**Robotic pool cleaner: product brief**

**Who it is for**
- Owners of private pools who want the floor and walls cleaned without pushing a pole.
- The robot crawls under water on a floating cable, takes the dirt into its own filter and works unattended.

**What it must do**
- Clean pools up to 12 m long, 6 m wide and 4 m deep. The supply stands 3.5 m back from the middle of one end.
- Travel at 10 m/min or more, and climb the walls as well as clean the floor.
- Draw at least 13 m³/h through a clean filter and hold back grains of 0.1 mm.
- Hold 1.5 kg of sand and leaves. One person empties it at the pool's edge without tools.

**Power and safety**
- It runs from our existing pool-side supply: 29 V DC, 6 A, two wires. Running power is 150 W at most.
- No more than 30 V DC in the water (IEC 60364-7-702).
- IP68 at full depth.
- With its covers shut, a 12 mm test finger must not reach anything that turns fast.

**Size and handling**
- At most 650 mm long, 500 mm wide and 320 mm high, without cable and float.
- At most 11 kg dry, without the long cable and the supply.
- It is lifted out full of water: 200 N at any place that invites a hand. The water must then run out by itself.

**Environment**
- Chlorinated or salt water, grit, strong sun, and knocks against tile and concrete.

**Volume and maker**
- 20,000 a year.
- We mould plastic pool equipment and have a small shop for turned and milled parts. Motors are bought in.
- Our presses take moulds with two side slides at most.
- Assembly is mostly by hand, with plain hand tools.

---

**What the water and the hand ask for**

Under water the robot must be heavy enough to sink and light enough to climb. Out of water it carries its own weight in water as well, hence the 200 N lift. At 4 m the pressure is 0.04 N/mm². The filter adds a load of its own: as it clogs, suction inside the body rises to about 10 kPa.

**One drive motor and no steering**

Two drive motors would steer. Each gearmotor with its flange is 92 mm long, and the pump motor takes 63 mm between them. The dry box is 268 mm long inside, which leaves about 10 mm on each side of the pump. Widening the robot to the 500 mm limit makes that less than 40 mm, and the control board needs 74 mm. A second drive also needs another turning seal. I use one 24 V, 30 W motor with a 50:1 gearhead.

The robot turns at the walls instead. Rubber feelers on the left corners catch, while an acetal wheel on the right lets that side slip. The wheel's axle runs fore and aft, so it slides along a wall and rolls only up and down. Coverage depends on this and is the main thing to test.

**Tracks that also carry the drive across**

The rollers are 454 mm apart and stand 7 mm proud of the shell at each end, so they meet the wall first. With a base 15 mm shorter the shell's ends would touch first and the robot could not climb. A gear train over that distance would need many wheels running in grit. One toothed TPU track on each side does the job. The motor drives the right track, and the rollers turn the left one.

The 14-tooth pulley moves 14 × 13.6 = 190 mm per turn, so 66 rpm gives 12.6 m/min. At its 30.3 mm radius, 3.5 N m pulls 115 N. The floor can resist only about 9 N (an estimated 4 N of weight plus 5 N of jet, at a friction of 1), or less than 0.5 N m at the pulley. The rest covers seals, bearings and grit.

The track is made 0.7% short. On a band of 3.5 × 21 mm at 100 MPa that gives about 50 N of tension, with no tensioner. Near full torque the slack side therefore goes loose. That stays open: before release the drive's current limit must keep the pull under twice the tension left after creep, or the track needs a tensioner.

The foam is 47 mm in radius against 39 mm at the track's pitch line. It runs a fifth faster than the robot travels, and scrubs.

**A pump that presses the robot down**

The pump motor stands upright in the middle, with a 71 mm impeller blowing out of the top. The same flow feeds the filter and holds the robot to floor and wall. The 40 mm blade pitch at 2,800 rpm would move 26 m³/h without slip, and I expect 15 m³/h through the filter. Torque is 0.25 N m, or 73 W at the shaft.

To climb, 5 N of press must hold 4 N of weight, which needs a friction of 0.8.

The outlet's duct ends 22 mm above the dry box. With the filter out, a hand could reach the impeller through that gap, so a ring of 24 fixed bars stands in it, 8.4 mm apart at most. The ring is pressed over the pump's flange nut, and the duct keeps it from rising. The bars leave the water about 36 cm², against 42 cm² in the duct.

**A filter that lifts out of the top**

A bag under the floor is simpler, but the user must turn over a dripping robot. A basket under a lid comes straight up. Water rises through two chimneys with rubber flaps, drops its dirt behind them and leaves through two pleated panels of 70 micron cloth. The basket leans 17° forward, so it comes up under the lid and clear of the outlet.

**Walls that suction tries to fold**

At 10 kPa a side wall of about 300 × 150 mm is drawn in with 450 N. Two upright ribs stiffen each side wall inside. Two props on the floor bear under the motor unit once they have risen 0.6 mm. The front wall has no room for deep ribs inside, because the basket stands there. It gets an arch outside, tied on by five ribs, 4 mm above the roller.

**One dry box for both motors and the board**

Separate motor housings would each need a cable gland, while one box needs one. It is PP with 30% glass, 4 mm thick, and closed from below by 14 screws on a 3.5 mm cord. At 4 m the water pushes the closure onto its seal with 277 × 92 × 0.04 = 1 kN.

Both shafts leave through brass flanges with a lip seal and an O-ring, and the pump's flange also passes heat to the water. The gearmotor drives the pulley through a slotted stainless hexagon, which lets the unit sit slightly off line.

Pump and drive take 4 A and 1.6 A at 24 V, or 134 W. Their current limits together, 8.7 A, would ask for 209 W. The controller reads both currents and slows the pump when the two together pass 5.7 A. That is 137 W, or 148 W with the cable's loss, and about 5.1 A of the supply's 6 A.

**Sinking upright**

The rollers flood through holes in their end caps. A 1.1 litre foam block under the shell offsets the motors' weight, and notches and vents let trapped air out. A float keeps the cable's first length off the robot.

**Covers and lifting**

The covers are ASA for the sun, and the chassis beneath them is ABS. The handle's pull passes through four screws into the shell and four more into the chassis. It acts almost over the rear pair of each set, so those screws take about 100 N apiece. People will also grab the lid's front edge, so the lid is built for the same 200 N. Its latch and ledge have lips that hook when the lid is pulled.

**Making it with two slides**

At this volume nearly every housing and wheel is injection moulded. The chassis' posts for the running gear and its roller clips point sideways, so two slides form them, while floor and inlets draw vertically. Flaps and feelers are pressed EPDM. Brass flanges are turned and drilled. Shafts, roller tubes and foam sleeves are cut to length. Motors, ball bearings, shaft seals, cloth and the 18 m cable are bought.

**Assembly and service**

The motor unit is built and closed first, then screwed to four posts in the chassis. Rollers snap in from the ends. Pulleys, guide wheels and tracks follow, and the side frames shut them in. Side panels, foam block and filter go on next, then the shell with lid and handle. The cable follows: its plug passes through an opening under the outlet cover into the gland, and a clamp takes the pull. Outlet cover and float go on last. Three screws reach cable and gland again, and once the cable is out four more release the shell.

**Check against the brief**

The model doesn't yet have the changes that this list asks for before release: it still has the 5 N jet and the 0.9 litre basket.

- Reach: to be tested. The straight line is √(12² + 3² + 4²) + 3.5 = 16.5 m, so 18 m of cable leaves 1.5 m for the bow of a floating cable. Left lying on the surface it would need 3.5 + 12.4 + 4 = 19.9 m; if the robot can't pull it straight, it must be longer.
- Speed: met, 12.6 m/min at the drive's rated speed.
- Climbing: not met once the filter fills. With 0.5 kg of sand in it, 3 N more under water, the robot needs a friction of 1.4 and will hardly climb; 1.5 kg of sand, 9 N more, would ask for 2.6. Before release the jet must press with 13 / 0.8 = 16 N, so that a friction of 0.8 is enough again; whether the pump can do that within the 150 W and still draw 13 m³/h has to be worked out first.
- Climbing with an empty filter and unattended coverage: to be tested.
- Flow: to be tested, with the bars round the impeller's inlet in place; 15 m³/h expected.
- Grains of 0.1 mm: the cloth stops 0.07 mm; leakage round the panels is to be tested. The openings that let air out of fenders, tail and outlet cover also let water in past the cloth, and need screens.
- 1.5 kg of debris: not met. The room is about 0.9 litre, just enough for packed wet sand, and only about 0.5 litre lies below the flaps, or 1 kg of such sand. Before release the basket must grow from front to rear, and the robot with it; how far has to be worked out with leaves in the mix.
- Emptying without tools: met, by a finger latch and a lift-out basket.
- Supply: 29 V met, 1 V under the limit in the water; the buyer must confirm that it never passes 30 V, even unloaded. 134 W running, plus about 11 W lost in the cable and the board's small draw, leaves under 5 W of the 150 W; the currents must be measured and the 5.7 A threshold set to suit. Peaks are to be tested.
- IP68 at 4 m: to be tested.
- Test finger: met; the grille's widest gap is 11.3 mm. With the filter out, the bars between the outlet's duct and the dry box keep the finger from the impeller. No switch guards the lid, so the user must still switch off first.
- Size: met as drawn, 548 × 444 × 288 mm, the height taken over the cable's relief spring. The larger basket may add 102 mm to the length at most.
- Mass: estimated at 8.5 kg, to be weighed. A sum of the pieces with the float comes nearer 10 kg, still under 11, which leaves about 1 kg for the longer body.
- 200 N lift: about 100 N per screw by the handle and 120 N by the lid; both grips are to be tested.
- Draining: four floor flaps open when the robot is lifted; the time is to be tested.
- Sun and pool water: to be tested, above all acetal and brass in chlorine. Brass C360 loses zinc there, so flanges and nuts need a resistant grade.
- Grit and knocks: to be tested, on seals and bearings and with blows against tile.
- Two slides: met; no mould has more.
- Plain hand tools: enough for screws and nuts; the bearings need a press and the float an ultrasonic welder, which the maker must have or hire.

design.py (build123d, millimetres) builds the pieces and their assembly, and ends with product, the parts list, where each made piece names the folder of its shop programs. Its other words: bodies: what moves as one, the first standing still; joins: how the copies of a body hold; joints: a tree, each at 0 in the pose drawn; after: joints that move first; holds_by: the pair that keeps a setting, or hand, or load; flexible: thin and springy; stops: copies that meet at the end of a range; couples: gears, screws, belts and cables; rolls: how it runs on the floor; springs: their two ends; cables: drawn only; order: each copy with the way it comes from, and how far; show: about six seconds of the product at work; comes_out: pulls right out; along: threaded on before the wire is fixed; limbs: a latch, tab or flap that bends as part of its piece; carries: the load of its use; yearly: how many are made in a year; spec: the ratings, loads, sizes and flows of such a product; drives: what moves each axis; tools: tool points with their payload; unit: two parts of one bought reducer or screw. Part 1 of 4:

FILE: design.py
"""Corded, tracked pool cleaner with one drive motor, one pump motor and a top-loading filter."""

import math
from bisect import bisect
from functools import cache

from build123d import *

# x runs across to the cable side, y to the rear, z up; the pump's axis is the z axis.

ADD, CUT, KEEP = Mode.ADD, Mode.SUBTRACT, Mode.INTERSECT
DRAFT = 0.7  # degrees, on bosses, ribs and bores
WALL = 2.8  # covers and chassis
SEAM = 0.3  # gap between two covers
SHUT_OFF = 4  # degrees, on the edges of windows that the mould's halves close on each other in
SLOT_PLAY = 1  # each way, for a peg or screw far from the one that locates
CORNER_R, ROOT_R = 1.4, 0.8  # inside corners: between two walls, and at the roots of ribs, teeth and bosses

# ---- Shell. Rows: y, top, end of the crown x, shoulder x z, valley x z, fender x z, side x, seam z
SHELL_ROWS = [
    (-214, 108, 110, 207, 99, 209.5, 79, 211.5, 70, 212.5, 49),
    (-190, 140, 110, 206, 130, 208, 100, 212.3, 91, 213.4, 59),
    (-160, 174, 105, 201, 163, 206, 122, 213, 114, 214.4, 71),
    (-120, 201, 100, 194, 190, 204, 144, 213.5, 137, 215.3, 86),
    (-70, 223, 95, 187, 210, 202, 163, 214, 156, 215.8, 105),
    (-10, 237, 85, 181, 221, 200, 174, 214, 168, 216, 122),
    (45, 238, 85, 177, 223, 196, 174, 214, 170, 216, 125),
    (105, 228, 85, 172, 216, 188, 166, 213, 163, 215.5, 114),
    (165, 210, 85, 165, 200, 180, 154, 212, 152, 214.5, 98),
    (220, 180, 85, 159, 174, 173, 141, 211, 140, 213.5, 82),
    (272, 142, 85, 152, 139, 170, 127, 210.5, 126, 212.3, 68),  # the tail's top
    (320, 104, 85, 152, 103, 170, 101, 209.5, 100, 211, 55),
]
SHELL_EDGE = 7  # radius at nose and tail
ARCH_X, ARCH_Z, ARCH_R, ARCH_LEAN = 196.5, 84, 15, 3  # the openings over the rollers; their sides and the grip's lean for the mould's shut-off

# ---- Side panels. Rows: y, lower edge z; the top follows the shell's seam
PANEL_ROWS = [(-214, 27), (-190, 24), (-120, 27), (0, 28), (180, 27), (240, 27), (320, 29)]
PANEL_IN, PANEL_TUCK, PANEL_WALL = 199, 6, 2.5
PANEL_ARCH, PANEL_SINK = [(-99, 18), (-80, 59), (-28, 85), (30, 92), (107, 81), (170, 52), (215, 18)], 0.6  # the sunk field round the side wheel

# ---- Grey spine: lid and outlet cover. Rows: y, top, crest x, crest z, foot x, foot z
SPINE_ROWS = [
    (-204, 181, 101, 181, 130, 120),
    (-190, 191, 98, 191, 130.5, 139),
    (-170, 198, 93, 197, 127, 163),
    (-130, 215, 89, 214, 119.5, 193),
    (-90, 231, 86, 230, 112.5, 212),
    (-45, 244, 84, 242, 107, 226),
    (0, 251, 81, 248, 103, 233),
    (35, 254, 76, 250, 98, 234),
    (65, 252, 64, 248, 84, 232),  # behind the crest
    (90, 245, 46, 242, 62, 228),
]
SPINE_EDGE = 7

# ---- Handle. Rows: x, top, rear face y, foot's reach to the front
HANDLE_HALF = [(60, 259, 198, 26), (110, 259, 198, 34), (135, 258, 194, 58), (150, 252, 185, 76)]
HANDLE_ROWS = [(-x, *rest) for x, *rest in HANDLE_HALF[::-1]] + HANDLE_HALF
HANDLE_FRONT, HANDLE_EDGE, HANDLE_SPLAY = 153, 13, 12
HAND_X, HAND_Z, HAND_R, HAND_SPLAY = 114, 233, 12, 24  # the opening for the hand

# ---- Details of the covers
SEAT = 0.15  # a cover's rim above the shell
SCOOP_X, SCOOP_FRONT, SCOOP_BACK, SCOOP_SLOPE = 92, (-202, 121), -167, 22  # finger room under the lid's grip
HINGE_Y, HINGE_Z, HINGE_D, HINGE_X, HINGE_ROOT = -196, 124, 8, (96, 106), 10
HINGE_SCREW, HINGE_CAP_T, HINGE_CAP_W, HINGE_COLLAR = (112.5, HINGE_Y), 6.2, 9.8, 10
STUB_GUSSET, STUB_WEB, GUSSET_T = (-176.5, 100), (60, 104), 1.4  # under each hinge stub: the gusset's rear end and foot, the cross web's inner end and foot
FOOT_WINDOW = (94.6, 133, -206, -191, 124, -178)  # inner x, outer x, front y, and the step to its narrower rear part
LID_OPEN = 97
GRIP_X, GRIP_Z, GRIP_R = 96, 165, 27  # the arch in the lid's front; its half width at the hinge
SEAM_Y, SEAM_R = -96, 222  # the arc between lid and outlet cover
VENT_Y, VENT_X, VENT_COUNT = -188, 82, 13
GILL_X, GILL_Y = (83, 101), (-96, -89)
VENT_RIB, VENT_RIB_T = [(-204, 176), (-163, 190)], 1.2  # y and z of the lower edge of a rib under each bridge between the vents
LID_RIB_AT, LID_RIB, LID_RIB_SWEEP = (0, -99, 208), (105, 1.3), 4  # from the latch's tab out between the gills: its foot, length and thickness; swept back, it leads the air to them
LID_FIELD, LID_SINK = [(88, -178), (76, -60)], 0.6  # the sunk field behind the vents: its front and rear corner
HATCH, COLLAR_T = (108.5, -161.5, -86), 2  # the filter's way through the shell: half width, front, rear
LATCH_POCKET, BULKHEAD_Y = (44, -32, 214), -23  # half width, rear and floor; pocket and bulkhead shut the lid's room off from the pump's
LIP_H, LIP_T, LIP_GAP = 10, 2.1, 0.1  # the shell's lip inside the chassis' rim, which the suction draws against it
OUTLET_R, GRILLE_Z, GRILLE_H, SPOKES, GRILLE_RING, DUCT_Z = 37, 246.5, 7, 12, 25, 174
BLEED_W, BLEED_Y = 8, 20  # notches at the lip's highest points let the air out of fenders and tail
DUCT_D, DUCT_GAP = 2 * OUTLET_R + 4.6, 0.3
BEZEL_Y, BEZEL_ROWS, BEZEL_FALL = -10, [(222, 71, 86), (249, 48, 76)], (-50, 21)  # round the latch. Rows: z, half width, length; where its top starts to fall, and the angle
COVER_SCREWS = [(-61, -58, 230), (61, -58, 230), (0, 52, 243)]  # x, y, top of the shell's boss
DISH_Y, DISH_Z, DISH = -45, 229, (36.5, 39)  # the latch's pocket: rear wall, floor, half width and length
BUTTON, BUTTON_TOP, LATCH_TRAVEL = (34, 30), 250, 6
STEM_Y, STEM_W, BOLT_Z, BOLT_NOSE = (-78, -66), 7, 218, -95.5
CATCH_T, CATCH_H, CATCH_GAP = 1.5, 1.2, 0.3  # lips on bolt and ledge pass each other while the lid rests, and hook when its grip is pulled
LEDGE_Y, LEDGE_Z, LEDGE_T = SEAM_Y + 5, BOLT_Z - 2 * CATCH_H - CATCH_GAP, 2.7  # the rear end and top of the lid's ledge
STEM_SCREWS = [(0, -75.2), (0, -68.8)]
LATCH_SPRING = dict(wire=0.5, outer=6, active_coils=7, free_length=22, fitted_length=16)
SHOULDER = [(174, -160), (160, -155), (152.5, -143), (147.5, -112), (141.5, -62), (143, -38), (154, -19), (172, -5), (186, -1), (192, -20), (193, -75), (192.5, -122), (187, -149)]
SHOULDER_SINK, SHOULDER_SCREW, SHOULDER_PEG = 1.0, (174.5, -136, 164), (152, -45)  # the screw's z is the top of the chassis lug
SHOULDER_LAND = [(-128, 172.5), (-110, 180.9), (-90, 186.5), (-75, 189.2), (-60, 190.8), (-37, 192.3), (-22, 193.8), (-10, 196), (-4, 199.2), (2, 200)]  # y, z: on the steep flank the cover's edge is blunt, and stands over a ledge
WAVE_Y, WAVE_PITCH, WAVE_COUNT, WAVE_H, WAVE_X = -119, 22, 5, 3.1, (149, 191)
PRY_AT, PRY_TURN, PRY = (177, -3), 18, (12, 7)  # the notch that a shoulder cover is prised off by
TAIL_SCREW = (SHOULDER_SCREW[0], 188, 146)  # beside the handle's foot
SHELL_LUGS = [SHOULDER_SCREW, TAIL_SCREW]
FINGER_X, FINGER_AT, FINGER_FALL, FINGER_SPLAY = 98, (128, 201), 4, 28  # the dish under the handle leaves 32 for the fingers
SERVICE = (97, -17, 44)  # the opening over gland and cable clamp, under the outlet cover: half width, front, rear
SHELL_SPRUE = (0, 66, 243.5)
TOWERS, TOWER_Z = [(x, y) for x in (-139, 139) for y in (158, 174)], 226  # the handle's screws
SLEEVE_X, SLEEVE_T, GRIP_SCREWS, GRIP_SCREW_Z = 78, 1.4, [(-52, 175), (52, 175)], 250  # the handle's dimpled grip
SLEEVE_GAP = 0.6  # at the grip's ends, where its gate leaves a scar
HANDLE_VENT, HANDLE_VENT_D, HANDLE_DRAIN = (91, 191), 4, (143, 151, 191)  # the handle floods by a notch behind each foot (x from, x to, top) and vents behind its crest
LINER_T, LINER_TAB = 2.5, (140, 189)  # the tabs stand inside the handle's legs
PAD, PAD_Z, PAD_T, PAD_PEGS = [(104, 158), (151, 158), (151, 179), (130, 190), (104, 192)], 241, 4, [(114, 177), (126, 177)]
PAD_BARB = (255.8, 252)
CABLE_D, CORE_D, ENTRY, ENTRY_LEAN = 14, 8, (109, -7, 232), 17
WELL_AT, WELL_D = (108, ENTRY[1], 221), 22  # the relief spring stands in a well, whose floor hugs the cable
RELIEF_R, RELIEF_WIRE, RELIEF_PITCH, RELIEF_TURNS = 7.4, 1.3, 8, 8
FLOAT_AT, FLOAT_TURN, FLOAT_L, FLOAT_D, FLOAT_WALL = (273, 58, 355), 38, 128, 76, 2
FLOAT_SLOTS, FLOAT_PIN, FLOAT_CORE, FLOAT_BITE = (-39, 0, 39), (48, 14), 20, 0.8  # bite: how far its ribs press into the cable's jacket
FEELER_PEGS, FEELER_BARB = [(13, 39), (24, 42)], (4.8, 7.5)  # in from the panel's end, and z
FEELER_TIPS = (14, 29)  # z at the front, and at the rear, where it stays inside the roller's circle

# ---- Running gear
FRONT_Y, REAR_Y, ROLLER_Z = -174, 280, 47  # each roller stands 7 proud of its end of the shell, and meets the wall first
FOAM_D, FOAM_BORE, FOAM_X = 94, 61, 156  # concentric with its sprockets and clear of the shell's lip; its underside lies 0.3 below the tracks' lugs
TUBE_D, TUBE_WALL, TUBE_KEY = 64, 2, 3
SHAFT_D, SHAFT_X, SHAFT_CHAMFER = 8, 204, 0.5
SHAFTS = [(FRONT_Y, ROLLER_Z), (REAR_Y, ROLLER_Z)]
CAP_D, CAP_T, CAP_SPIGOT, STUB_AF, STUB_L = 89, 3, 16, 16, 16
FLOOD_R, FLOOD_D, FLOOD_HOLES = 21, 12, 8  # through each end cap: the tube fills as the robot sinks
NECK_D, RING_D, RING_X, RING_W = 20, 26, 159.3, 3.8
TRACK_X, TRACK_W, BAND, TOOTH_H, LUG_H, LUG_W = 170.5, 21, 3.5, 2.8, 6, 7
PITCH, SPROCKET_TEETH, PULLEY_TEETH = 13.6, 18, 14  # a lug on every second tooth; the lugs reach 46.7 from the axle and bear once the wet foam has given 0.3
TRACK_BITE = 1.5  # the track is made this far inside pulley and guide wheels, which is 0.7% short: 50 N of tension
LUG_PHASE = -7.5  # the first lug, along the track from under the front roller
SPROCKET_R, PULLEY_R = (teeth * PITCH / math.tau for teeth in (SPROCKET_TEETH, PULLEY_TEETH))
FLANGE_X, FLANGE_R, BUSH_D, BUSH_L = 192.2, 42.5, 14, 14
DRIVE_Z, JOURNAL_D, PULLEY_PIN = 118, 24, 9.5
GUIDE_Y, GUIDE_Z, GUIDE_D, GUIDE_BUSH, POST_D = 60, 104, 44, 17, 12
GUIDE_POSTS = [(-GUIDE_Y, GUIDE_Z), (GUIDE_Y, GUIDE_Z)]
FRAME_X, FRAME_LOW, FRAME_ROOT_R = 195.5, 36, 1
FRAME_POSTS, FRAME_RIBS = [(-104, 50), (92, 48), (184, 48)], (-90, -15, 45, 125, 205)
PANEL_PEGS, PANEL_PEG_D = [(-40, 76), (88, 84)], 6
GATE_TAB = (32, 11, 3)  # y, width and height of a tab that stands inside the shell, and carries the gate's scar clear of the seam
PANEL_SCREWS, PANEL_TAB = [(200, y) for y in (-130, 70, 235)], 2.8  # from below, through tabs under the frame
WHEEL_AT, WHEEL_D, WHEEL_W, WHEEL_PIN, WASHER_T = (211, 20, 52), 30, 8, (4, 20), 0.8
BLISTER_R, BLISTER_RIM, BLISTER_X = 30, 18, 217.5

# ---- Chassis and filter
TUB_X, TUB_FLOOR, TUB_FRONT, TUB_REAR, FRONT_LEAN = 162, 25, -121, 200, 18.5  # outside; the front at the rollers' height
RIM_GAP = 1.5  # between the chassis' rim and the shell, which seats on its four lugs alone
TUB_EDGE, TUB_TOE = 3.7, 4.1  # outside radii: along the side walls, and between floor and front wall
TUB_RIBS, TUB_RIB_T, TUB_RIB = (-63, 63), 1, [(132, 20), (134, 140), (160, 194)]  # hold the side walls against the pump's suction: y, thickness at the top, and x z of the free edge
BRACE_Y, BRACE_R, BRACE_Z = -190, 250, (98, 120)  # an arch over the front roller keeps the suction from drawing the front wall against the basket: its crown, radius, lower and upper edge
BRACE_RIBS = (-80, -40, 0, 40, 80)  # tie the wall to the arch
BRACE_FOOT, BRACE_T, BRACE_RIB_T, BRACE_DRAFT = 86, 2, 1, 0.6  # where arch and ribs run down to on the wall, their thickness there, and their draft
BRACE_HEAD, BRACE_LEAN = (-161.3, 170), 3  # y and z above the rim, from which their edges fall behind the shell's scoop
FRONT_WALL = 2.4  # the braced wall is thinner than the others, from outside
GUIDE_LEAN = 3  # the ribs ahead of the basket run out into the wall, so they touch only its foot
PROPS, PROP, PROP_GAP = [(-52, 54.5), (52, 54.5)], (16, 1.8), 0.6  # the suction draws the floor up until these bear under the motor unit's rim
TILT, BASKET_AT = 17, (0, -83.7, 30.7)
GATE_RELIEF = (6, 0.8)  # a dimple in the basket's seat, under the stub of its sprue
BASKET_W, BASKET_D, BASKET_H, BASKET_WALL = 200, 53, 146, 2  # at its floor
BASKET_DRAFT, BASKET_LEAN = 0.55, 4  # the rear wall, which carries the panels, leans
SCREEN_W, SCREEN_H, SCREEN_T, SCREEN_RIM, SCREEN_X = 95, 143.4, 10, 5.5, 50
PLEAT, CLOTH = 4.5, 0.5
THROAT_X, THROAT_L, THROAT_W, THROAT_Z = 50, 76, 19, 12
CHIMNEY_H, CHIMNEY_T = 112, 1.3  # the dirt settles round the chimneys, below the flaps
FLAP_PEGS, FLAP_T, FLAP_ROOT = [(-24, 6), (24, 6)], 1.5, 3
HOOK_W, HOOK_L, HOOK_BARB, HOOK_TAPER, SKIRT_H = 20, 14, 1.2, 3, 6  # the mould shuts beside each hook, along its taper
BOW_X, BOW_H, BOW_SLOT = 75, 37, (45, 8, 29)  # the cap's handle ends 2 under the shut lid
WIPER, WIPER_T, WIPER_PEGS = (109.1, -31.8, 43.9), 1.5, [(x, y) for x in (-92, -32, 32, 92) for y in (-18, 16)]  # half width, front, rear: 0.4 into the hatch's walls
DRAINS, TOE_DRAIN_X, DRAIN_D = [(-75, 120), (75, 120)], 131, 50
BUOY_PLAN = [(113, -122), (157, -122), (157, 128), (26, 128), (26, 88), (66, 88), (66, 56), (124, 56), (124, -26), (80, -26), (80, -78), (113, -78)]
BUOY_POSTS, BUOY_FRONT_LEG = [(134, 104), (48, 108)], (135, -84)
BUOY_NOTCH = (141, 4)  # round each rib of the chassis: inner end and width
BUOY_LEG, BUOY_Z, BUOY_SOCKET = 36, (110, 161), 35  # z of the legs' feet and of the body's underside

# ---- Motor unit
BOX_X, BOX_Y, BOX_TOP, BOX_WALL, BOX_R, BOX_EDGE = 138, 45.5, 160, 4, 10, 6
JOINT_Z, RIM_X, RIM_Y, RIM_T = 48, 156, 58, 4
DECK_X, DECK_Z = 46, 152  # the step down round the pump's neck
BOX_SCREWS = [(x, y) for x in (-130, -78, -26, 26, 78, 130) for y in (-54, 54)] + [(-147, 0), (147, 0)]
MOUNTS, MOUNT_PILOT, MOUNT_D, MOUNT_HOLE = [(x, y) for x in (-151, 151) for y in (-40, 40)], 6.4, 9.6, 5
PILOTED = MOUNTS[::2]  # the front two locate the unit: a round hole at the drive's end, a fork at the other
CORD_D, CORD_X, CORD_Y, CORD_GROOVE = 3.5, 138.5, 46, (4.6, 2.7)
NECK_THREAD, NECK_PITCH, NUT_AF, NUT_T, NUT_SEAT = 30, 1.5, 46, 7, 55  # M30 x 1.5
ORING, ORING_GROOVE = (32, 2), (17.3, 2.8, 1.5)  # bore and cord; the groove's middle radius, width and depth
PLATE_T, NECK_L, NECK_RELIEF, SHAFT_WAY = 6, 15, (1.1, 3), 15
PUMP_D, PUMP_SHAFT, PUMP_SEAL, TIE_R, TIE_L, CAN_L, BRUSH_CAP = 63, 8, (8, 19, 7), 25, 90, 74, 12
PUMP_BEARING, BEARING_SEAT, SLIDING_SEAT = (8, 22, 7), 21.99, 22.02  # 608; the lower one floats on a wave washer
WAVE_WASHER = (21.6, 17.8, 0.4, 1.2)  # outside, inside, sheet, working height; 2.16 high when free, it carries the impeller's thrust
SLINGER_D, SLINGER_H, SLINGER_GAP = 27, 3.2, 0.6
IMPELLER_Z, IMPELLER_D, IMPELLER_BORE, HUB_H = 172, 71, 6, 21
BLADE_FOOT, BLADE_RISE, BLADE_SPAN = 4, 11, 100  # a pitch of 40: at 2800 rpm it takes 0.25 N m and draws 15 m3/h through the filter
GUARD_R, GUARD_H, GUARD_BARS, GUARD_BAR_T = (32, 38.8), (2, 20), 24, 1.7  # the bars' inner and outer end; height of base and bars, which end 2 under the duct; 8.4 between bars
GEAR_D, GEAR_SQUARE, GEAR_L, MOTOR_L, GEAR_BOLT_R, GEAR_PILOT = 58, 62, 30, 56, 24, 24
PILOT_L, GEAR_SINK = 2.5, (4.5, 9.4)  # the countersink is for ISO 10642 M4
DRIVE_PLATE, DRIVE_SHAFT, DRIVE_SEAL, GEAR_RATIO = 60, 10, (10, 22, 7), 50
TONGUE, TONGUE_X, ADAPTER_AF, ADAPTER_L, ADAPTER_SLOT, ADAPTER_TIP = 6, (150, 158), 17, 30, (6.2, 8.5), 16
GLAND_AT, GLAND_Z, GLAND_THREAD, GLAND_PITCH, GLAND_BORE = (-80, 10), (158, 169, 181), 24, 1.5, 21  # floor, thread's end, top; M24 x 1.5
SHANK_D, SHANK_FLAT, SHANK_TOP = 12, 5, 200  # the supply plug's shank: its flat keys it in the gland's floor, its top is held by hand
CLAMP_AT, CLAMP_TURN, CLAMP_SPAN, CLAMP_W, CLAMP_BITE = (68, 30, 174), 37, 25, 14, 1.4
BOARD_AT, BOARD, BOARD_R, BOARD_T, BOARD_HOLES = (-90, 0, 135), (80, 74), 3, 1.6, [(x, y) for x in (-35, 35) for y in (-32, 32)]
SOCKETS = {"supply": (GLAND_AT[0] - BOARD_AT[0], -GLAND_AT[1]), "drive": (32, -14), "pump": (33, 14)}  # on the board, which hangs face down
PIN_PITCH = 3.96  # JST VH
PIN_SPANS = {"supply": PIN_PITCH, "drive": 2 * PIN_PITCH, "pump": PIN_PITCH}  # the drive has three ways with the middle one blind, so the motors' plugs can't be swapped
SACHET_AT, SACHET = (85, 0), (60, 40, 10)


# ======== Features ========

def tan(degrees):
    return math.tan(math.radians(degrees))


def polar(r, degrees):
    return r * math.cos(math.radians(degrees)), r * math.sin(math.radians(degrees))


def turn(*profile, mode=ADD):
    """A profile of (r, z) corners revolved about z."""
    with BuildSketch(Plane.XZ) as section:
        Polygon(*profile, align=None)
    revolve(section.sketch, Axis.Z, mode=mode)


def boss(spots, d, root, tip, on=Plane.XY, mode=ADD, draft=DRAFT):
    """Round bosses or pockets square to a plane, d across at the tip and wider by their draft at the root."""
    radii = (d / 2 + abs(tip - root) * tan(draft), d / 2)[::1 if tip > root else -1]
    with Locations(*[on.location * Pos(spot[0], spot[1], (root + tip) / 2) for spot in spots]):
        Cone(*radii, abs(tip - root), mode=mode) if draft else Cylinder(d / 2, abs(tip - root), mode=mode)


def pin_hole(spots, d, start, end, on=Plane.XY):
    boss(spots, d, start, end, on, CUT, 0)


def slot(spot, d, way, start, end, on=Plane.XY, play=SLOT_PLAY):
    """A hole drawn out both ways along a direction, which takes up the scatter of two mouldings' shrinkage."""
    with BuildSketch(on.offset(start)) as outline:
        with Locations(spot):
            SlotCenterToCenter(2 * play, d, rotation=math.degrees(math.atan2(way.Y, way.X)))
    extrude(outline.sketch, end - start, mode=CUT)


def pilot(spots, screw, mouth, floor, on=Plane.XY):
    """Drafted holes for thread-forming screws, of the pilot's size 7 mm in from the mouth."""
    boss(spots, PILOT[screw] - 2 * (abs(floor - mouth) - 7) * tan(0.55), mouth, floor, on, CUT, 0.55)


def block(u0, u1, v0, v1, root, tip, r=0, on=Plane.XY, mode=ADD, draft=DRAFT):
    """A rib, pad or pocket square to a plane, of this size at the tip and wider by its draft at the root."""
    grow = abs(tip - root) * tan(draft)
    with BuildSketch(on.offset(root)) as base:
        with Locations(((u0 + u1) / 2, (v0 + v1) / 2)):
            size = abs(u1 - u0) + 2 * grow, abs(v1 - v0) + 2 * grow
            RectangleRounded(*size, r + grow) if r else Rectangle(*size)
    extrude(base.sketch, tip - root, taper=draft, mode=mode)


def slab(on, corners, start, end, rounds=(), mode=ADD, taper=0):
    """An outline on a plane, extruded from start to end; rounds: (corner's number, radius)."""
    with BuildSketch() as outline:
        Polygon(*corners, align=None)
        for k, r in rounds:
            fillet(outline.vertices().sort_by_distance((*corners[k], 0))[0], r)
    face = outline.face()
    face = on.offset(start) * (face if face.normal_at().Z > 0 else -face)
    extrude(face, end - start, taper=taper, mode=mode)


def hexagon(flats, root, tip, mode=ADD, draft=DRAFT):
    with BuildSketch(Plane.XY.offset(root)) as base:
        RegularPolygon(flats / 2 + abs(tip - root) * tan(draft), 6, major_radius=False)
    extrude(base.sketch, tip - root, taper=draft, mode=mode)


def inside_corners(part, where=lambda point: True):
    """The edges at which two faces meet in a sharp notch, and whose middle lies at such a place."""
    sides = {}
    for face in part.faces():
        for edge in face.edges():
            sides.setdefault(edge, []).append(face)
    return [edge for edge, faces in sides.items() if len(faces) == 2 and where(edge @ 0.5)
            and faces[0].normal_at(edge @ 0.5).cross(faces[1].normal_at(edge @ 0.5)).dot(edge % 0.5) < -0.5]


def mirrored(piece, about=Plane.YZ):
    with BuildPart() as other:
        add(piece.mirror(about))
    return other.part


def pair(spot):
    return [(-spot[0], spot[1]), (spot[0], spot[1])]


FRONTAL = Plane(origin=(0, 0, 0), x_dir=(1, 0, 0), z_dir=(0, -1, 0))  # x and z, facing the front
PILOT = {2.9: 2.3, 3.5: 2.8, 4.2: 3.3}  # moulded holes for thread-forming screws
CLEAR = {2.9: 3.2, 3.5: 3.9, 4.2: 4.6}


# ======== Sculpted skins ========

def read(rows, s):
    """The row at s, on smooth curves through the given rows."""
    def slope(k):
        a, b, c = rows[max(k - 1, 0)], rows[k], rows[min(k + 1, len(rows) - 1)]
        if a is b or b is c:
            return [(v - u) / (c[0] - a[0]) for u, v in zip(a, c)]
        p, q = b[0] - a[0], c[0] - b[0]
        return [((v - u) / p * q + (w - v) / q * p) / (p + q) for u, v, w in zip(a, b, c)]

    k = min(max(bisect([r[0] for r in rows], s) - 1, 0), len(rows) - 2)
    h = rows[k + 1][0] - rows[k][0]
    t = (s - rows[k][0]) / h
    return [(1 + 2 * t) * (1 - t) ** 2 * a + t * (1 - t) ** 2 * h * p + t * t * (3 - 2 * t) * b + t * t * (t - 1) * h * q
            for a, b, p, q in zip(rows[k], rows[k + 1], slope(k), slope(k + 1))]


def both_sides(half):
    return [(-u, z) for u, z in half[::-1]] + half


def inset(corners, s, wall, more):
    """The clockwise corners of the section at s, moved in by a wall (square to the skin) and by more (in the section's plane)."""
    here, ahead = ([Vector(u, z) for u, z in corners(v)] for v in (s, s + 0.1))
    ways = [(b - a).normalized() for a, b in zip(here, here[1:])]
    out = []
    for p, q, a, b in zip(here, ahead, [ways[0], *ways], [*ways, ways[-1]]):
        along = (a + b).normalized()
        inward, bend = Vector(along.Y, -along.X), along.dot(a)
        out.append(p + inward * ((wall * math.hypot(1, (q - p).dot(inward) / 0.1) + more) / (0.25 + 0.75 * bend)))
    out[0], out[-1] = out[0] - ways[0] * wall, out[-1] + ways[-1] * wall  # a room runs past the open side
    return out


def skin(corners, start, end, edge, wall, place, step=22, closing=lambda points: []):
    """A smooth solid lofted through rounded sections from start to end, both ends closed with an edge radius; with a wall, the room inside it."""
    r, turns = edge - wall, [math.radians(a) for a in (75, 57, 38, 19)]
    nose = [(edge - r * math.sin(a), r * (1 - math.cos(a))) for a in turns] + [(edge, 0), (edge + 3, 0), (edge + 9, 0)]
    first, last = start + edge + 20, end - edge - 20
    count = round((last - first) / step)
    stations = [(start + d, more) for d, more in nose] + [(first + (last - first) * k / count, 0) for k in range(count + 1)] + [(end - d, more) for d, more in nose[::-1]]
    wires = []
    for s, more in stations:
        flat = inset(corners, s, wall, more)
        points, shut = ([Vector(place(s, p.X, p.Y)) for p in group] for group in (flat, closing(flat)))
        knots = [points[0], *((a + b) / 2 for a, b in zip(points[1:-2], points[2:-1])), points[-1]]
        back = [points[-1], *shut, points[0]]
        wires.append(Wire([Edge.make_bezier(a, b, c) for a, b, c in zip(knots, points[1:], knots[1:])] + [Edge.make_line(a, b) for a, b in zip(back, back[1:])]))
    return Solid.make_loft(wires)


NOSE_Y, TAIL_Y = SHELL_ROWS[0][0], SHELL_ROWS[-1][0]


def side_x(y):
    return read(SHELL_ROWS, y)[9]


def seam_z(y):
    return read(SHELL_ROWS, y)[10]


def endwise(s, start, end):
    """1 at the start, -1 at the end: the share of the end faces' lean."""
    return (start + end - 2 * s) / (end - start)


@cache
def hull(wall=0.0):
    """The blue body above its seam."""
    def corners(y):
        _, top, crown, *rest = read(SHELL_ROWS, y)
        return both_sides([(crown, top), *zip(rest[::2], rest[1::2])])

    return skin(corners, NOSE_Y, TAIL_Y, SHELL_EDGE, wall, lambda y, x, z: (x, y + (z - seam_z(y)) * tan(1.5) * endwise(y, NOSE_Y, TAIL_Y), z))


@cache
def below_seam(lift):
    """All that lies under the seam between shell and side panels, raised by lift."""
    with BuildPart() as room:
        with BuildSketch(Plane.YZ):
            with BuildLine():
                seam = Spline(*[(y, seam_z(y) + lift) for y in range(NOSE_Y - 40, TAIL_Y + 50, 16)])
                Polyline(seam @ 1, ((seam @ 1).X, 0), ((seam @ 0).X, 0), seam @ 0)
            make_face()
        extrude(amount=260, both=True)
    return room.part


@cache
def flank(wall=0.0, lean=1.5, rise=0):
    """The grey side below the seam, on the cable side; lean: the draft of its ends, rise: that of its open top."""
    def corners(y):
        x, top, low = side_x(y), seam_z(y) - SEAM / 2, read(PANEL_ROWS, y)[1]
        knee = low + min(30, 0.6 * (top - low))
        return [(x, top), (x, knee), (x - PANEL_TUCK * (knee - low) / 30, low + 0.5), (PANEL_IN, low)]

    return skin(corners, NOSE_Y, TAIL_Y, SHELL_EDGE, wall, lambda y, x, z: (x, y + (x - PANEL_IN) * tan(lean) * endwise(y, NOSE_Y, TAIL_Y), z),
                closing=lambda points: [Vector(points[-1].X, points[0].Y + (points[0].X - points[-1].X) * tan(rise))])


@cache
def spine(wall=0.0):
    """Lid and outlet cover as one body, reaching down into the hull."""
    def corners(y):
        _, top, crest_x, crest_z, foot_x, foot_z = read(SPINE_ROWS, y)
        return both_sides([(crest_x - 30, top), (crest_x - 7, crest_z), (crest_x + 4, crest_z - (crest_z - foot_z) * 0.1),
                           (foot_x - 1, foot_z + (crest_z - foot_z) * 0.36), (foot_x + 1.5, foot_z - 14)])

    start, end = SPINE_ROWS[0][0], SPINE_ROWS[-1][0]
    return skin(corners, start, end, SPINE_EDGE, wall, lambda y, x, z: (x, y + (z - read(SPINE_ROWS, y)[5]) * tan(1) * endwise(y, start, end), z), step=18)


@cache
def ridge(wall=0.0):
    """The handle before its opening is cut, reaching down into the hull."""
    def corners(x):
        _, top, rear, reach = read(HANDLE_ROWS, x)
        return [(HANDLE_FRONT - reach, 170), (HANDLE_FRONT - reach / 5, 226), (HANDLE_FRONT + 2, top), (rear, top + 1), (rear + 2, 225), (rear + 7, 150)]

    start, end = HANDLE_ROWS[0][0], HANDLE_ROWS[-1][0]
    return skin(corners, start, end, HANDLE_EDGE, wall, lambda x, y, z: (x + (z - HAND_Z) * tan(HANDLE_SPLAY) * endwise(x, start, end), y, z), step=30)


def top_of(solid, x, y):
    """The height of a skin over a spot."""
    return max(p.Z for p, _ in solid.find_intersection_points(Axis((x, y, 0), (0, 0, 1))))


def under(solid, z):
    """A skin with all that lies below z: what hangs from a roof is trimmed to this."""
    with BuildPart() as room:
        add(solid)
        block(-250, 250, -250, 250, 0, z, draft=0)
    return room.part


# ======== Shell, lid, covers and handle ========

@cache
def scoop(wall=0.0):
    """The finger room under the lid's grip, grown by a wall."""
    (y, z), back = SCOOP_FRONT, SCOOP_BACK + wall
    z -= wall * math.hypot(1, tan(SCOOP_SLOPE))
    with BuildPart() as room:
        slab(Plane.YZ, [(y - 15, z - 15 * tan(SCOOP_SLOPE)), (back, z + (back - y) * tan(SCOOP_SLOPE)), (back + 2, 200), (y - 15, 200)], -110, 110, [(1, 12 + wall)])
        block(-SCOOP_X - wall, SCOOP_X + wall, -250, -100, 205, 100, mode=KEEP, draft=0.55)
    return room.part


@cache
def roller_arches(grow=0.0):
    with BuildPart() as arches:
        for y in (NOSE_Y - 60, TAIL_Y - 12):
            slab(FRONTAL, both_sides([(ARCH_X + grow, ARCH_Z + grow), (ARCH_X + ARCH_Z * tan(ARCH_LEAN) + grow, 0)]), -y, -y - 72, [(1, ARCH_R + grow), (2, ARCH_R + grow)])
    return arches.part


@cache
def shoulder_plan(grow=0.0):
    """The shoulder cover's outline as an upright prism."""
    spots = [Vector(p) for p in SHOULDER]
    ways = [(b - a).normalized() for a, b in zip(spots[-1:] + spots, spots[1:] + spots[:1])]
    with BuildPart() as plan:
        with BuildSketch(Plane.XY.offset(140)):
            with BuildLine():
                Spline(*[p + Vector(-way.Y, way.X) * grow for p, way in zip(spots, ways)], periodic=True)
            make_face()
        extrude(amount=100, dir=(0, 0, 1))
    return plan.part


@cache
def below_land(lift):
    """What lies under the shoulder cover's lower edge, raised by lift."""
    with BuildPart() as room:
        with BuildSketch(Plane.YZ.offset(WAVE_X[1] - 6)):
            with BuildLine():
                land = Spline(*[(y, z + lift) for y, z in SHOULDER_LAND])
                Polyline(land @ 1, ((land @ 1).X, 160), ((land @ 0).X, 160), land @ 0)
            make_face()
        extrude(amount=12, dir=(1, 0, 0))
    return room.part


def latch_pocket(wall, mode):
    half, rear, floor = LATCH_POCKET
    block(-half - wall, half + wall, HATCH[2] - 9, rear + wall, 245, floor - wall, 3 + wall, mode=mode, draft=SHUT_OFF)


def shell_wells(wall, mode=CUT):
    """The wells of the shell's four screws and of the cable, and the pocket under the latch, grown by a wall."""
    boss(pair(SHOULDER_SCREW), 16.4 + 2 * wall, 200, SHOULDER_SCREW[2] + 2.4 - wall, mode=mode, draft=1)
    boss(pair(TAIL_SCREW), 10 + 2 * wall, 190, TAIL_SCREW[2] + 2.4 - wall, mode=mode, draft=1)
    boss([WELL_AT], WELL_D + 2 * wall, 245, WELL_AT[2] - wall, mode=mode, draft=1)
    latch_pocket(wall, mode)


@cache
def finger_dish(wall=0.0):
    """The room under the handle's bar, grown by a wall; it drains to the rear."""
    floor, more = Plane((0, *FINGER_AT), x_dir=(1, 0, 0), z_dir=(0, tan(FINGER_FALL), 1)), wall * tan(45 - FINGER_SPLAY / 2)
    with BuildPart() as room:
        block(-FINGER_X - more, FINGER_X + more, -more, 130, 40, -wall, 16 + more, floor, draft=FINGER_SPLAY)
        fillet(room.faces().sort_by(Axis.Z)[0].edges(), 10 + wall)
    return room.part


@cache
def hatch(wall=0.0):
    """The filter's way through the shell, down to the foot of the collar that its wiper runs in."""
    half, front, rear = HATCH
    with BuildPart() as way:
        block(-half - wall, half + wall, front - wall, rear + wall, 240, 150, 3 + wall, draft=0.55)
        block(-120, 120, -80, 80, BASKET_H - 4 + wall / 4, 250, on=BASKET, mode=KEEP, draft=0)
    return way.part


def duct_way(mode):
    boss([(0, 0)], DUCT_D + 2 * DUCT_GAP, 260, DUCT_Z, mode=mode, draft=0.55)


def lip(place, inward, stations, thick=LIP_T):
    """A length of the shell's lip, bevelled at its foot; place gives the chassis' inner face at a station and a height."""
    section = [(-0.5, 6), (-0.5, 3.5 - LIP_H), (thick - 0.9, -LIP_H), (thick - 0.2, -LIP_H), (thick + 0.1, 6)]
    wires = []
    for s in stations:
        z = 180
        for _ in range(4):
            z = top_of(hull(WALL), *place(s, z))
        wires.append(Wire.make_polygon([Vector(*place(s, z), z + up) + Vector(*inward) * across for across, up in section]))
    return Solid.make_loft(wires)


@cache
def shell_seals():
    """What hangs from the shell into the chassis: the lip along the rim, and the collar round the filter's cap."""
    side = lip(lambda y, z: (tub_x(z) - WALL, y), (-1, 0), range(-164, 207, 37))
    front = lip(lambda x, z: (x, tub_front(z, WALL)), (0, 1), range(104, 165, 20), 3.6)
    with BuildPart() as seals:
        add([side, mirrored(side), front, mirrored(front), lip(lambda x, z: (x, tub_rear(z) - WALL), (0, -1), range(-165, 166, 22))])
        block(-200, 200, BLEED_Y - BLEED_W / 2, BLEED_Y + BLEED_W / 2, 150, 240, mode=CUT, draft=0.55)
        block(-BLEED_W / 2, BLEED_W / 2, TUB_REAR - 20, TUB_REAR + 20, 150, 240, mode=CUT, draft=0.55)
        add(hatch(COLLAR_T))
        add(tub(WALL + LIP_GAP), mode=KEEP)
    return seals.part


@cache
def stub_gussets():
    """Under each hinge stub the scoop's side wall runs on down to the nose, and a web ties it to the scoop's floor."""
    (rear, foot), (inner, low), x, half = STUB_GUSSET, STUB_WEB, SCOOP_X + WALL / 2, GUSSET_T / 2
    with BuildPart() as gussets:
        for side in (-1, 1):
            block(side * (x - half), side * (x + half), NOSE_Y, rear, 150, foot, draft=0.55)
            block(side * inner, side * x, HINGE_Y - half, HINGE_Y + half, 150, low, draft=0.55)
        add(hull(WALL / 2), mode=KEEP)
        add(scoop(WALL / 2), mode=CUT)
    return gussets.part


@cache
def make_shell():
    with BuildPart() as room:
        add(hull(WALL))
        add([scoop(WALL), finger_dish(WALL)], mode=CUT)
        add(shell_seals(), mode=CUT)
        shell_wells(2.4)
        for x, y, z in COVER_SCREWS:
            boss([(x, y)], 7.5, z + 5, z - 14, mode=CUT)
    with BuildPart() as recess:
        add(shoulder_plan(SEAM))
        add(hull(SHOULDER_SINK), mode=CUT)
        add(below_land(-SEAT), mode=CUT)
    with BuildPart() as shell:
        add(hull())
        add(below_seam(SEAM / 2), mode=CUT)
        add([scoop(), finger_dish()], mode=CUT)
        add([recess.part, mirrored(recess.part)], mode=CUT)
        shell_wells(0)
        for x, y, z in COVER_SCREWS:
            boss([(x, y)], 10, z - 14, z)
        boss(TOWERS, 12, 180, TOWER_Z)
        boss([SHELL_SPRUE], 4.4, 230, SHELL_SPRUE[2], draft=2)
        add(room.part, mode=CUT)
        fillet(inside_corners(shell.part, lambda p: abs(p.X) < FINGER_X + 12 and FINGER_AT[0] - 14 < p.Y < TUB_REAR - 10), CORNER_R)  # under the finger dish
        fillet(inside_corners(shell.part, lambda p: abs(p.X) < SCOOP_X + 4 and SCOOP_FRONT[0] < p.Y < HATCH[1] - 1 and (p.Z > 145 or p.Z < 119)), CORNER_R)  # under the scoop
        fillet(inside_corners(shell.part, lambda p: any(p.Z > z + 3 and math.dist((abs(p.X), p.Y), (x, y)) < reach for (x, y, z), reach in ((WELL_AT, 15), (SHOULDER_SCREW, 12.5), (TAIL_SCREW, 9)))), CORNER_R)  # round the wells
        fillet(inside_corners(shell.part, lambda p: abs(p.X) < LATCH_POCKET[0] + 6 and HATCH[2] + 6 < p.Y < LATCH_POCKET[1] + 7), CORNER_R)  # and the latch's pocket
        add(stub_gussets())
        add(roller_arches(), mode=CUT)
        boss(TOWERS, 7.6, 170, TOWER_Z - 2.5, mode=CUT)
        pin_hole(TOWERS, CLEAR[3.5], TOWER_Z - 5, TOWER_Z + 1)
        pin_hole([spot for lug in SHELL_LUGS for spot in pair(lug)], CLEAR[4.2], 140, 200)
        for x, y, z in COVER_SCREWS:
            pilot([(x, y)], 3.5, z + 0.1, z - 15)
        pin_hole(pair(SHOULDER_PEG), 5, 200, 240)
        pin_hole([(ENTRY[0] - (ENTRY[2] - WELL_AT[2] + 1.2) * tan(ENTRY_LEAN), ENTRY[1])], CABLE_D, 210, 225)
        # the filter's hatch, and the opening for duct, gland and clamp
        add(hatch(), mode=CUT)
        duct_way(CUT)
        block(-SERVICE[0], SERVICE[0], *SERVICE[1:], 220, 260, 26, mode=CUT, draft=0)
        # the lid's feet swing in two windows, on stubs that stand out from the scoop's sides
        inner, outer, front, step, narrow, rear = FOOT_WINDOW
        for side in (-1, 1):
            slab(Plane.XY, [(side * x, y) for x, y in [(inner, front), (outer, front), (outer, step), (narrow, step), (narrow, rear), (inner, rear)]], 105, 170, [(1, 5)], CUT)
            boss([(HINGE_Y, HINGE_Z)], HINGE_D, side * (inner - 1.5), side * HINGE_X[1], Plane.YZ, draft=0)
            boss([(HINGE_Y, HINGE_Z)], HINGE_ROOT, side * (inner - 1.5), side * HINGE_X[0], Plane.YZ, draft=0)
    return shell.part


@cache
def waves():
    """The shoulder cover's top: the hull's skin with five crescent ribs, each steep toward the front."""
    def lift(x, y):
        across = (2 * x - sum(WAVE_X)) / (WAVE_X[1] - WAVE_X[0])
        phase = (y - WAVE_Y - 0.8 * (x - WAVE_X[0] - 25) + 3 * across**2) / WAVE_PITCH + 0.15
        if abs(across) >= 1 or not 0 < phase < WAVE_COUNT:
            return 0
        t = phase % 1
        return WAVE_H * (1 - across**2) ** 0.7 * math.sin(math.pi / 2 * min(t / 0.25, (1 - t) / 0.75)) ** 2

    columns = list(range(138, 199, 5))
    table = [(y, *(top_of(hull(), x, y) for x in columns)) for y in range(-170, 21, 19)]
    wires = []
    for k in range(70):
        y, *tops = read(table, -165 + 2.5 * k)
        top = Edge.make_spline([(x, y, z + 1.1 + lift(x, y)) for x, z in zip(columns, tops)], parameters=columns)
        back = [top @ 1, (columns[-1], y, 120), (columns[0], y, 120), top @ 0]
        wires.append(Wire([top, *(Edge.make_line(a, b) for a, b in zip(back, back[1:]))]))
    return Solid.make_loft(wires)


@cache
def make_right_shoulder_cover():
    x, y, z = SHOULDER_SCREW
    with BuildPart() as beneath:
        add(hull(SHOULDER_SINK - SEAT))
        boss([(x, y)], 16, 200, z + 2.4, mode=CUT, draft=1)
        boss([SHOULDER_PEG], 5.04, 240, top_of(hull(), *SHOULDER_PEG) - 7, mode=CUT, draft=0)
    with BuildPart() as cover:
        add(waves())
        add(shoulder_plan(), mode=KEEP)
        add(beneath.part, mode=CUT)
        add(below_land(0), mode=CUT)
        boss([(x, y)], 12, 200, z + 4.4, mode=CUT, draft=1)
        mouth = Vector(x, y, top_of(hull(), x, y))
        boss([(0, 0)], 10, 2.5, -1.4, Plane(mouth, z_dir=hull().faces().sort_by_distance(mouth)[0].normal_at(mouth)), CUT, 55)
        block(-PRY[0] / 2, PRY[0] / 2, -PRY[1] / 2, PRY[1] / 2, 240, 150, 1.5, Plane((*PRY_AT, 0), x_dir=(*polar(1, PRY_TURN), 0), z_dir=(0, 0, 1)), CUT, 0)
        pin_hole([(x, y)], CLEAR[4.2], z, 200)
    return cover.part


def make_left_shoulder_cover():
    return mirrored(make_right_shoulder_cover())


def grip_arch(grow, mode):
    slab(FRONTAL, both_sides([(GRIP_X + (HINGE_Z - z) * tan(ARCH_LEAN) + grow, z + grow) for z in (GRIP_Z, 100)]), 198, 260, [(1, GRIP_R + grow), (2, GRIP_R + grow)], mode)


@cache
def make_lid():
    pitch, low = 2 * VENT_X / VENT_COUNT, LEDGE_Z - LEDGE_T
    with BuildPart() as ribs:  # they carry a pull on the grip past the vents, and the latch's force out to the lid's sides
        for k in range(1, VENT_COUNT):
            x = k * pitch - VENT_X
            block(x - VENT_RIB_T / 2, x + VENT_RIB_T / 2, -202, SCOOP_BACK + 3.7, 200, 175, draft=0.55)
        slab(Plane.YZ, [*VENT_RIB, *[(y, 170) for y, _ in VENT_RIB[::-1]]], -VENT_X, VENT_X, mode=CUT)
        for side in (-1, 1):
            swept = Plane(LID_RIB_AT, x_dir=(*polar(1, side * LID_RIB_SWEEP), 0), z_dir=(0, 0, 1))
            block(0, side * LID_RIB[0], -LID_RIB[1] / 2, LID_RIB[1] / 2, 27, 0, on=swept, draft=0.55)
        add(under(spine(WALL / 2), 130), mode=KEEP)
    with BuildPart() as cheeks:  # the grip's side walls and its back
        block(-135, 135, SCOOP_BACK + 3, SCOOP_BACK + 4.4, 210, 160, draft=0.55)
        for side in (-1, 1):
            block(side * (GRIP_X + 1), side * (GRIP_X + 2.4), -202.6, SCOOP_BACK + 3.7, 205, HINGE_Z, draft=0.55)
        add(under(spine(WALL / 2), 130), mode=KEEP)
    with BuildPart() as hung:
        for side in (-1, 1):  # knuckles over the shell's stubs, and the bosses for their caps
            for x in (HINGE_X[0] + 1, HINGE_X[1] - 2.4):
                block(side * x, side * (x + 1.5), -201.5, HINGE_Y + HINGE_D / 2 + 3, 200, HINGE_Z, draft=0.55)
            block(side * (HINGE_SCREW[0] - 1.7), side * (HINGE_SCREW[0] + 1.7), -201.5, HINGE_Y, 200, HINGE_Z + HINGE_COLLAR + 0.5, draft=0.55)
        boss(pair(HINGE_SCREW), 7, 200, HINGE_Z + HINGE_COLLAR, draft=0.55)
        block(-10, 10, SEAM_Y - 2.6, SEAM_Y + 2, 235, low)
        add(under(spine(WALL / 2), 130), mode=KEEP)
    with BuildPart() as field:
        slab(Plane.XY, both_sides(LID_FIELD), 185, 250, [(1, 4), (2, 4)])
        add(spine(LID_SINK), mode=CUT)
    with BuildPart() as lid:
        add(spine())
        add(spine(WALL), mode=CUT)
        add(cheeks.part)
        inner, back = GRIP_X + 1.1, SCOOP_BACK + 3.7
        fillet(inside_corners(lid.part, lambda p: p.Z > 161 and p.Y > back or abs(p.X) < inner and (p.Z > 161 or p.Y < HINGE_Y)), ROOT_R)
        fillet(inside_corners(lid.part, lambda p: p.Z > 161 and SCOOP_BACK < p.Y < back and abs(p.X) > inner), ROOT_R)
        add(hull(-SEAT), mode=CUT)
        add(field.part, mode=CUT)
        add(hung.part)
        add(ribs.part)
        block(-10, 10, SEAM_Y - 2.6, SEAM_Y, BOLT_Z + 8, low, draft=0.5)
        pin_hole([(0, SEAM_Y + SEAM_R)], 2 * (SEAM_R + SEAM), 150, 270)
        block(-9, 9, SEAM_Y - 2, LEDGE_Y, low, LEDGE_Z, draft=0)  # the ledge that the latch holds, and its lip
        block(-8, 8, LEDGE_Y - CATCH_T, LEDGE_Y, LEDGE_Z, LEDGE_Z + CATCH_H, draft=0)
        grip_arch(0, CUT)
        pin_hole([(HINGE_Y, HINGE_Z)], HINGE_D + 0.4, -HINGE_X[1] - 1, HINGE_X[1] + 1, Plane.YZ)
        pilot(pair(HINGE_SCREW), 3.5, HINGE_Z + HINGE_COLLAR - 0.1, top_of(spine(), *HINGE_SCREW) - 6)
        # air vents: a row of slots in a groove behind the grip, and two gills at each rear corner
        block(-VENT_X, VENT_X, VENT_Y - 2, VENT_Y + 2, 200, top_of(spine(), VENT_X, VENT_Y) - 1.1, 1.5, mode=CUT, draft=2)
        with BuildSketch(Plane.XY.offset(175)):
            with Locations((0, VENT_Y)):
                with GridLocations(pitch, 0, VENT_COUNT, 1):
                    SlotOverall(pitch - 2.6, 2)
            with Locations(*[spot for y in GILL_Y for spot in pair((sum(GILL_X) / 2, y))]):
                SlotOverall(GILL_X[1] - GILL_X[0], 2.6)
        extrude(amount=70, mode=CUT)
    return lid.part


def make_hinge_cap():
    """Closes a knuckle of the lid under the shell's stub."""
    reach, half = HINGE_SCREW[0] - sum(HINGE_X) / 2, (HINGE_X[1] - HINGE_X[0]) / 2 - 0.5
    with BuildPart() as cap:
        block(-half, reach + 4.4, -HINGE_CAP_W / 2, HINGE_CAP_W / 2, 0, -HINGE_CAP_T, 1, draft=1)
        boss([(reach, 0)], 7.6, 0, HINGE_COLLAR)
        pin_hole([(0, 0)], HINGE_D + 0.4, -10, half + 0.9, Plane.YZ)
        boss([(reach, 0)], CLEAR[3.5], HINGE_COLLAR + 0.1, -HINGE_CAP_T - 0.1, mode=CUT, draft=0.55)
    return cap.part


def half_oval(on, y, half_width, length):
    with BuildSketch(on) as oval:
        with Locations((0, y)):
            Ellipse(half_width, length, rotation=0)
            Rectangle(200, 200, align=(Align.CENTER, Align.MIN), mode=CUT)
    return oval.sketch


def dish(wall, mode):
    """The latch's pocket, grown by a wall."""
    loft([half_oval(Plane.XY.offset(DISH_Z - wall), DISH_Y + wall, DISH[0] + 0.6 * wall, DISH[1] + 1.4 * wall),
          half_oval(Plane.XY.offset(DISH_Z + 25), DISH_Y + wall + 1, DISH[0] + 1.2 * wall + 1.5, DISH[1] + 2 * wall + 2.5)], ruled=True, mode=mode)

@cache
def crown(wall=0.0):
    """The spine with the bezel that swells round the latch and runs into the outlet's mouth."""
    (knee, fall), top = BEZEL_FALL, BEZEL_ROWS[1][0] - wall
    with BuildPart() as bezel:
        loft([half_oval(Plane.XY.offset(z), BEZEL_Y, half - wall, length - wall) for z, half, length in BEZEL_ROWS], ruled=True)
        slab(Plane.YZ, [(knee - 50, 210), (0, 210), (0, top - 0.2), (knee, top - 0.2), (knee - 50, top - 50 * tan(fall))], -80, 80, [(3, 40 - wall)], KEEP)
        fillet([edge for edge in bezel.edges() if edge.geom_type == GeomType.BSPLINE and edge.center().Z > 230 and edge.center().Y < BEZEL_Y - 1], 5 - wall)
    with BuildPart() as body:
        add(spine(wall))
        add(bezel.part)
    return body.part


def cover_bleeds(mode):
    """A window in the side of each screw's well, just under the roof, lets out the air from under cover and shell.."""
    for x, y, z in COVER_SCREWS:
        block(x + 4.2, x + 9, y - 3, y + 3, z - 1, top_of(spine(), x, y) - 4, mode=mode, draft=SHUT_OFF)


@cache
def make_outlet_cover():
    floor, low = DISH_Z - 2.5, GRILLE_Z - GRILLE_H
    roof = under(crown(WALL / 2), 225)
    with BuildPart() as screens:  # a bulkhead behind the latch and a wall round the cable close the cover onto the shell
        block(-110, 110, BULKHEAD_Y - 0.7, BULKHEAD_Y + 0.7, 255, 225)
        boss([WELL_AT], WELL_D + 4.4, 255, 225, draft=1)
        add(hull(-SEAT), mode=CUT)
    with BuildPart() as hung:
        boss([(0, 0)], DUCT_D, 260, DUCT_Z, draft=0.5)
        dish(2.5, ADD)
        add(roof, mode=KEEP)
    with BuildPart() as wells:
        for x, y, z in COVER_SCREWS:
            boss([(x, y)], 14.4, 260, z, draft=5)
        add(screens.part)
        add(roof, mode=KEEP)
    with BuildPart() as grille:
        with PolarLocations(0, SPOKES // 2, angular_range=180):
            Wedge(2 * OUTLET_R + 2, GRILLE_H, 1.9, 0, 0.25, 2 * OUTLET_R + 2, 1.65, rotation=(90, 0, 0))
        turn((GRILLE_RING - 0.95, -GRILLE_H / 2), (GRILLE_RING + 0.95, -GRILLE_H / 2), (GRILLE_RING + 0.7, GRILLE_H / 2), (GRILLE_RING - 0.7, GRILLE_H / 2))
        boss([(0, 0)], 8, -GRILLE_H / 2, GRILLE_H / 2, draft=2)
        boss([(0, 0)], 4.4, -GRILLE_H / 2, GRILLE_H / 2 - 2, mode=CUT, draft=2)
    with BuildPart() as cover:
        add(crown())
        add(crown(WALL), mode=CUT)
        add(hull(-SEAT), mode=CUT)
        boss([(0, SEAM_Y + SEAM_R)], 2 * SEAM_R, 150, 270, mode=KEEP, draft=0)
        add(hung.part)
        fillet(inside_corners(cover.part, lambda p: abs(p.X) < DISH[0] + 5 and DISH_Y - DISH[1] - 3 < p.Y < DISH_Y + 3), ROOT_R)  # round the latch's pocket
        fillet(inside_corners(cover.part, lambda p: math.hypot(p.X, p.Y) < DUCT_D / 2 + 1), ROOT_R)  # and round the duct
        add(wells.part)
        turn((0, DUCT_Z - 1), (OUTLET_R + 0.3, DUCT_Z - 1), (OUTLET_R - 0.3, low), (OUTLET_R, GRILLE_Z), (OUTLET_R + 1.6, 260), (0, 260), mode=CUT)
        with Locations((0, 0, GRILLE_Z - GRILLE_H / 2)):
            add(grille.part)
        dish(0, CUT)
        fillet(inside_corners(cover.part, lambda p: abs(p.Z - DISH_Z) < 0.1 and p.Y < DISH_Y + 1), ROOT_R)
        block(-STEM_W / 2 - 0.2, STEM_W / 2 + 0.2, STEM_Y[0], STEM_Y[1] + LATCH_TRAVEL, floor - 1, DISH_Z + 1, mode=CUT, draft=0)
        block(-2.5, 2.5, DISH_Y - 3, DISH_Y - 1, floor + 1, BOLT_Z + 2.3)  # the spring's seat
        for x, y, z in COVER_SCREWS:
            boss([(x, y)], 10, 260, z + 2.4, mode=CUT, draft=6)
            boss([(x, y)], 10, 260, top_of(spine(), x, y) - 3, mode=CUT, draft=36)
        pin_hole(COVER_SCREWS, CLEAR[3.5], 220, 260)
        cover_bleeds(CUT)
        boss([WELL_AT], WELL_D + 0.4, 260, 225, mode=CUT, draft=1)
    return cover.part


BUTTON_LOW = DISH_Z + 0.1


def button_form(wall):
    y = DISH_Y - LATCH_TRAVEL - 1
    slope = Plane((0, y, BUTTON_TOP), x_dir=(1, 0, 0), z_dir=(0, -tan(14), 1))
    with BuildPart() as body:
        loft([half_oval(Plane.XY.offset(BUTTON_LOW - wall / 10), y - wall, BUTTON[0] - wall, BUTTON[1] - 2 * wall),
              half_oval(slope.offset(-wall), -1.25 * wall - 0.6, BUTTON[0] - wall - 1, BUTTON[1] - 2 * wall - 1)], ruled=True)
        fillet(body.faces().sort_by(Axis.Z)[-1].edges().sort_by(Axis.Y)[0], 5 - wall)
    return body.part


def make_latch_button():
    with BuildPart() as hollow:
        add(button_form(2))
        block(-STEM_W / 2 + 0.3, STEM_W / 2 - 0.3, STEM_Y[0] + 0.2, STEM_Y[1] - 0.2, BUTTON_TOP, BOLT_Z + 2, mode=CUT)
    with BuildPart() as button:
        add(button_form(0))
        add(hollow.part, mode=CUT)
        block(-STEM_W / 2 + 0.3, STEM_W / 2 - 0.3, STEM_Y[0] + 0.2, STEM_Y[1] - 0.2, BUTTON_LOW + 1, BOLT_Z + 2)
        fillet(inside_corners(button.part, lambda p: p.Y > STEM_Y[1] + 1), CORNER_R)
        fillet(inside_corners(button.part, lambda p: p.Y > STEM_Y[1] - 1), ROOT_R)
        fillet(button.faces().sort_by(Axis.Z)[0].edges(), ROOT_R)  # clears the corners of the bolt's pocket
        pilot(STEM_SCREWS, 2.9, BOLT_Z + 1, BUTTON_TOP - 9)
    return button.part


def make_latch_bolt():
    """Slides under the latch's pocket."""
    top, rear = DISH_Z - 2.7, DISH_Y - LATCH_TRAVEL + 1
    with BuildPart() as bolt:
        slab(Plane.YZ, [(BOLT_NOSE, BOLT_Z), (rear, BOLT_Z), (rear, top), (BOLT_NOSE + 7, top), (BOLT_NOSE, BOLT_Z + 1)], -7, 7)
        block(-5.5, 5.5, BOLT_NOSE - 1, rear - 0.2, BOLT_Z, top, mode=KEEP, draft=1)
        block(-3.3, 3.3, BOLT_NOSE + 8, STEM_Y[1], top + 1, BOLT_Z + 2, mode=CUT, draft=1)
        fillet(inside_corners(bolt.part, lambda p: p.Z < BOLT_Z + 2.1 or p.Y < STEM_Y[0]), ROOT_R)
        block(-3.2, 3.2, DISH_Y - 3 - LATCH_SPRING["fitted_length"], rear + 1, top + 1, BOLT_Z + 2, mode=CUT, draft=0.5)
        fillet(inside_corners(bolt.part, lambda p: p.Y > STEM_Y[1] + 4), CORNER_R)
        pin_hole(STEM_SCREWS, CLEAR[2.9], BOLT_Z - 1, top)
        block(-5.5, 5.5, BOLT_NOSE, BOLT_NOSE + CATCH_T, BOLT_Z, BOLT_Z - CATCH_H, draft=0)  # the lip
    return bolt.part


def make_latch_spring():
    r = LATCH_SPRING["outer"] / 2
    with BuildPart() as spring:
        turn((r - LATCH_SPRING["wire"], 0), (r, 0), (r, LATCH_SPRING["fitted_length"]), (r - LATCH_SPRING["wire"], LATCH_SPRING["fitted_length"]))
    return spring.part


def hand_arch(wall, mode):
    x, z, spread = HAND_X + 0.65 * wall, HAND_Z + wall, (HAND_Z + wall - 140) * tan(HAND_SPLAY)
    slab(FRONTAL, [(-x - spread, 140), (x + spread, 140), (x, z), (-x, z)], -40, -260, [(2, HAND_R + wall), (3, HAND_R + wall)], mode)


@cache
def sleeve_zone(gap):
    with BuildPart() as zone:
        block(-SLEEVE_X - gap, SLEEVE_X + gap, 100, 250, HAND_Z, 280, draft=0)
    return zone.part


def handle_drains(mode):
    inner, outer, top = HANDLE_DRAIN
    for side in (-1, 1):
        block(side * inner, side * outer, 185, 210, 170, top, mode=mode, draft=SHUT_OFF)


@cache
def make_handle():
    with BuildPart() as room:
        add(ridge(3.2))
        boss(TOWERS, 7, 270, TOWER_Z, mode=CUT, draft=0.55)
    with BuildPart() as recess:
        add(sleeve_zone(SLEEVE_GAP))
        add(ridge(SLEEVE_T + 0.1), mode=CUT)
    with BuildPart() as handle:
        add(ridge())
        add(recess.part, mode=CUT)
        add(room.part, mode=CUT)
        hand_arch(LINER_T, CUT)
        add(hull(-SEAT), mode=CUT)
        for x, y in TOWERS:
            pilot([(x, y)], 3.5, TOWER_Z - 0.1, top_of(ridge(3.2), x, y) - 1)
        pin_hole(GRIP_SCREWS, 11.6, 245, 270)
        pin_hole(pair(HANDLE_VENT), HANDLE_VENT_D, 245, 270)
        handle_drains(CUT)
        pin_hole([spot for peg in PAD_PEGS for spot in pair(peg)], 4, 245, 270)
    return handle.part


@cache
def make_handle_liner():
    with BuildPart() as liner:
        hand_arch(LINER_T, ADD)
        hand_arch(0, CUT)
        add(ridge(0.3), mode=KEEP)
        for side in (-1, 1):
            block(side * (LINER_TAB[0] - 5), side * LINER_TAB[0], LINER_TAB[1] - 1.5, LINER_TAB[1] + 1.5, 185, 193.5)
        add(hull(-SEAT), mode=CUT)
        block(-HAND_X + 12, HAND_X - 12, GRIP_SCREWS[0][1] - 0.7, GRIP_SCREWS[0][1] + 0.7, HAND_Z + 1, HAND_Z + 12)
        boss(GRIP_SCREWS, 7.4, HAND_Z + 1, GRIP_SCREW_Z)
        pilot(GRIP_SCREWS, 3.5, GRIP_SCREW_Z + 0.1, HAND_Z + 2)
    return liner.part
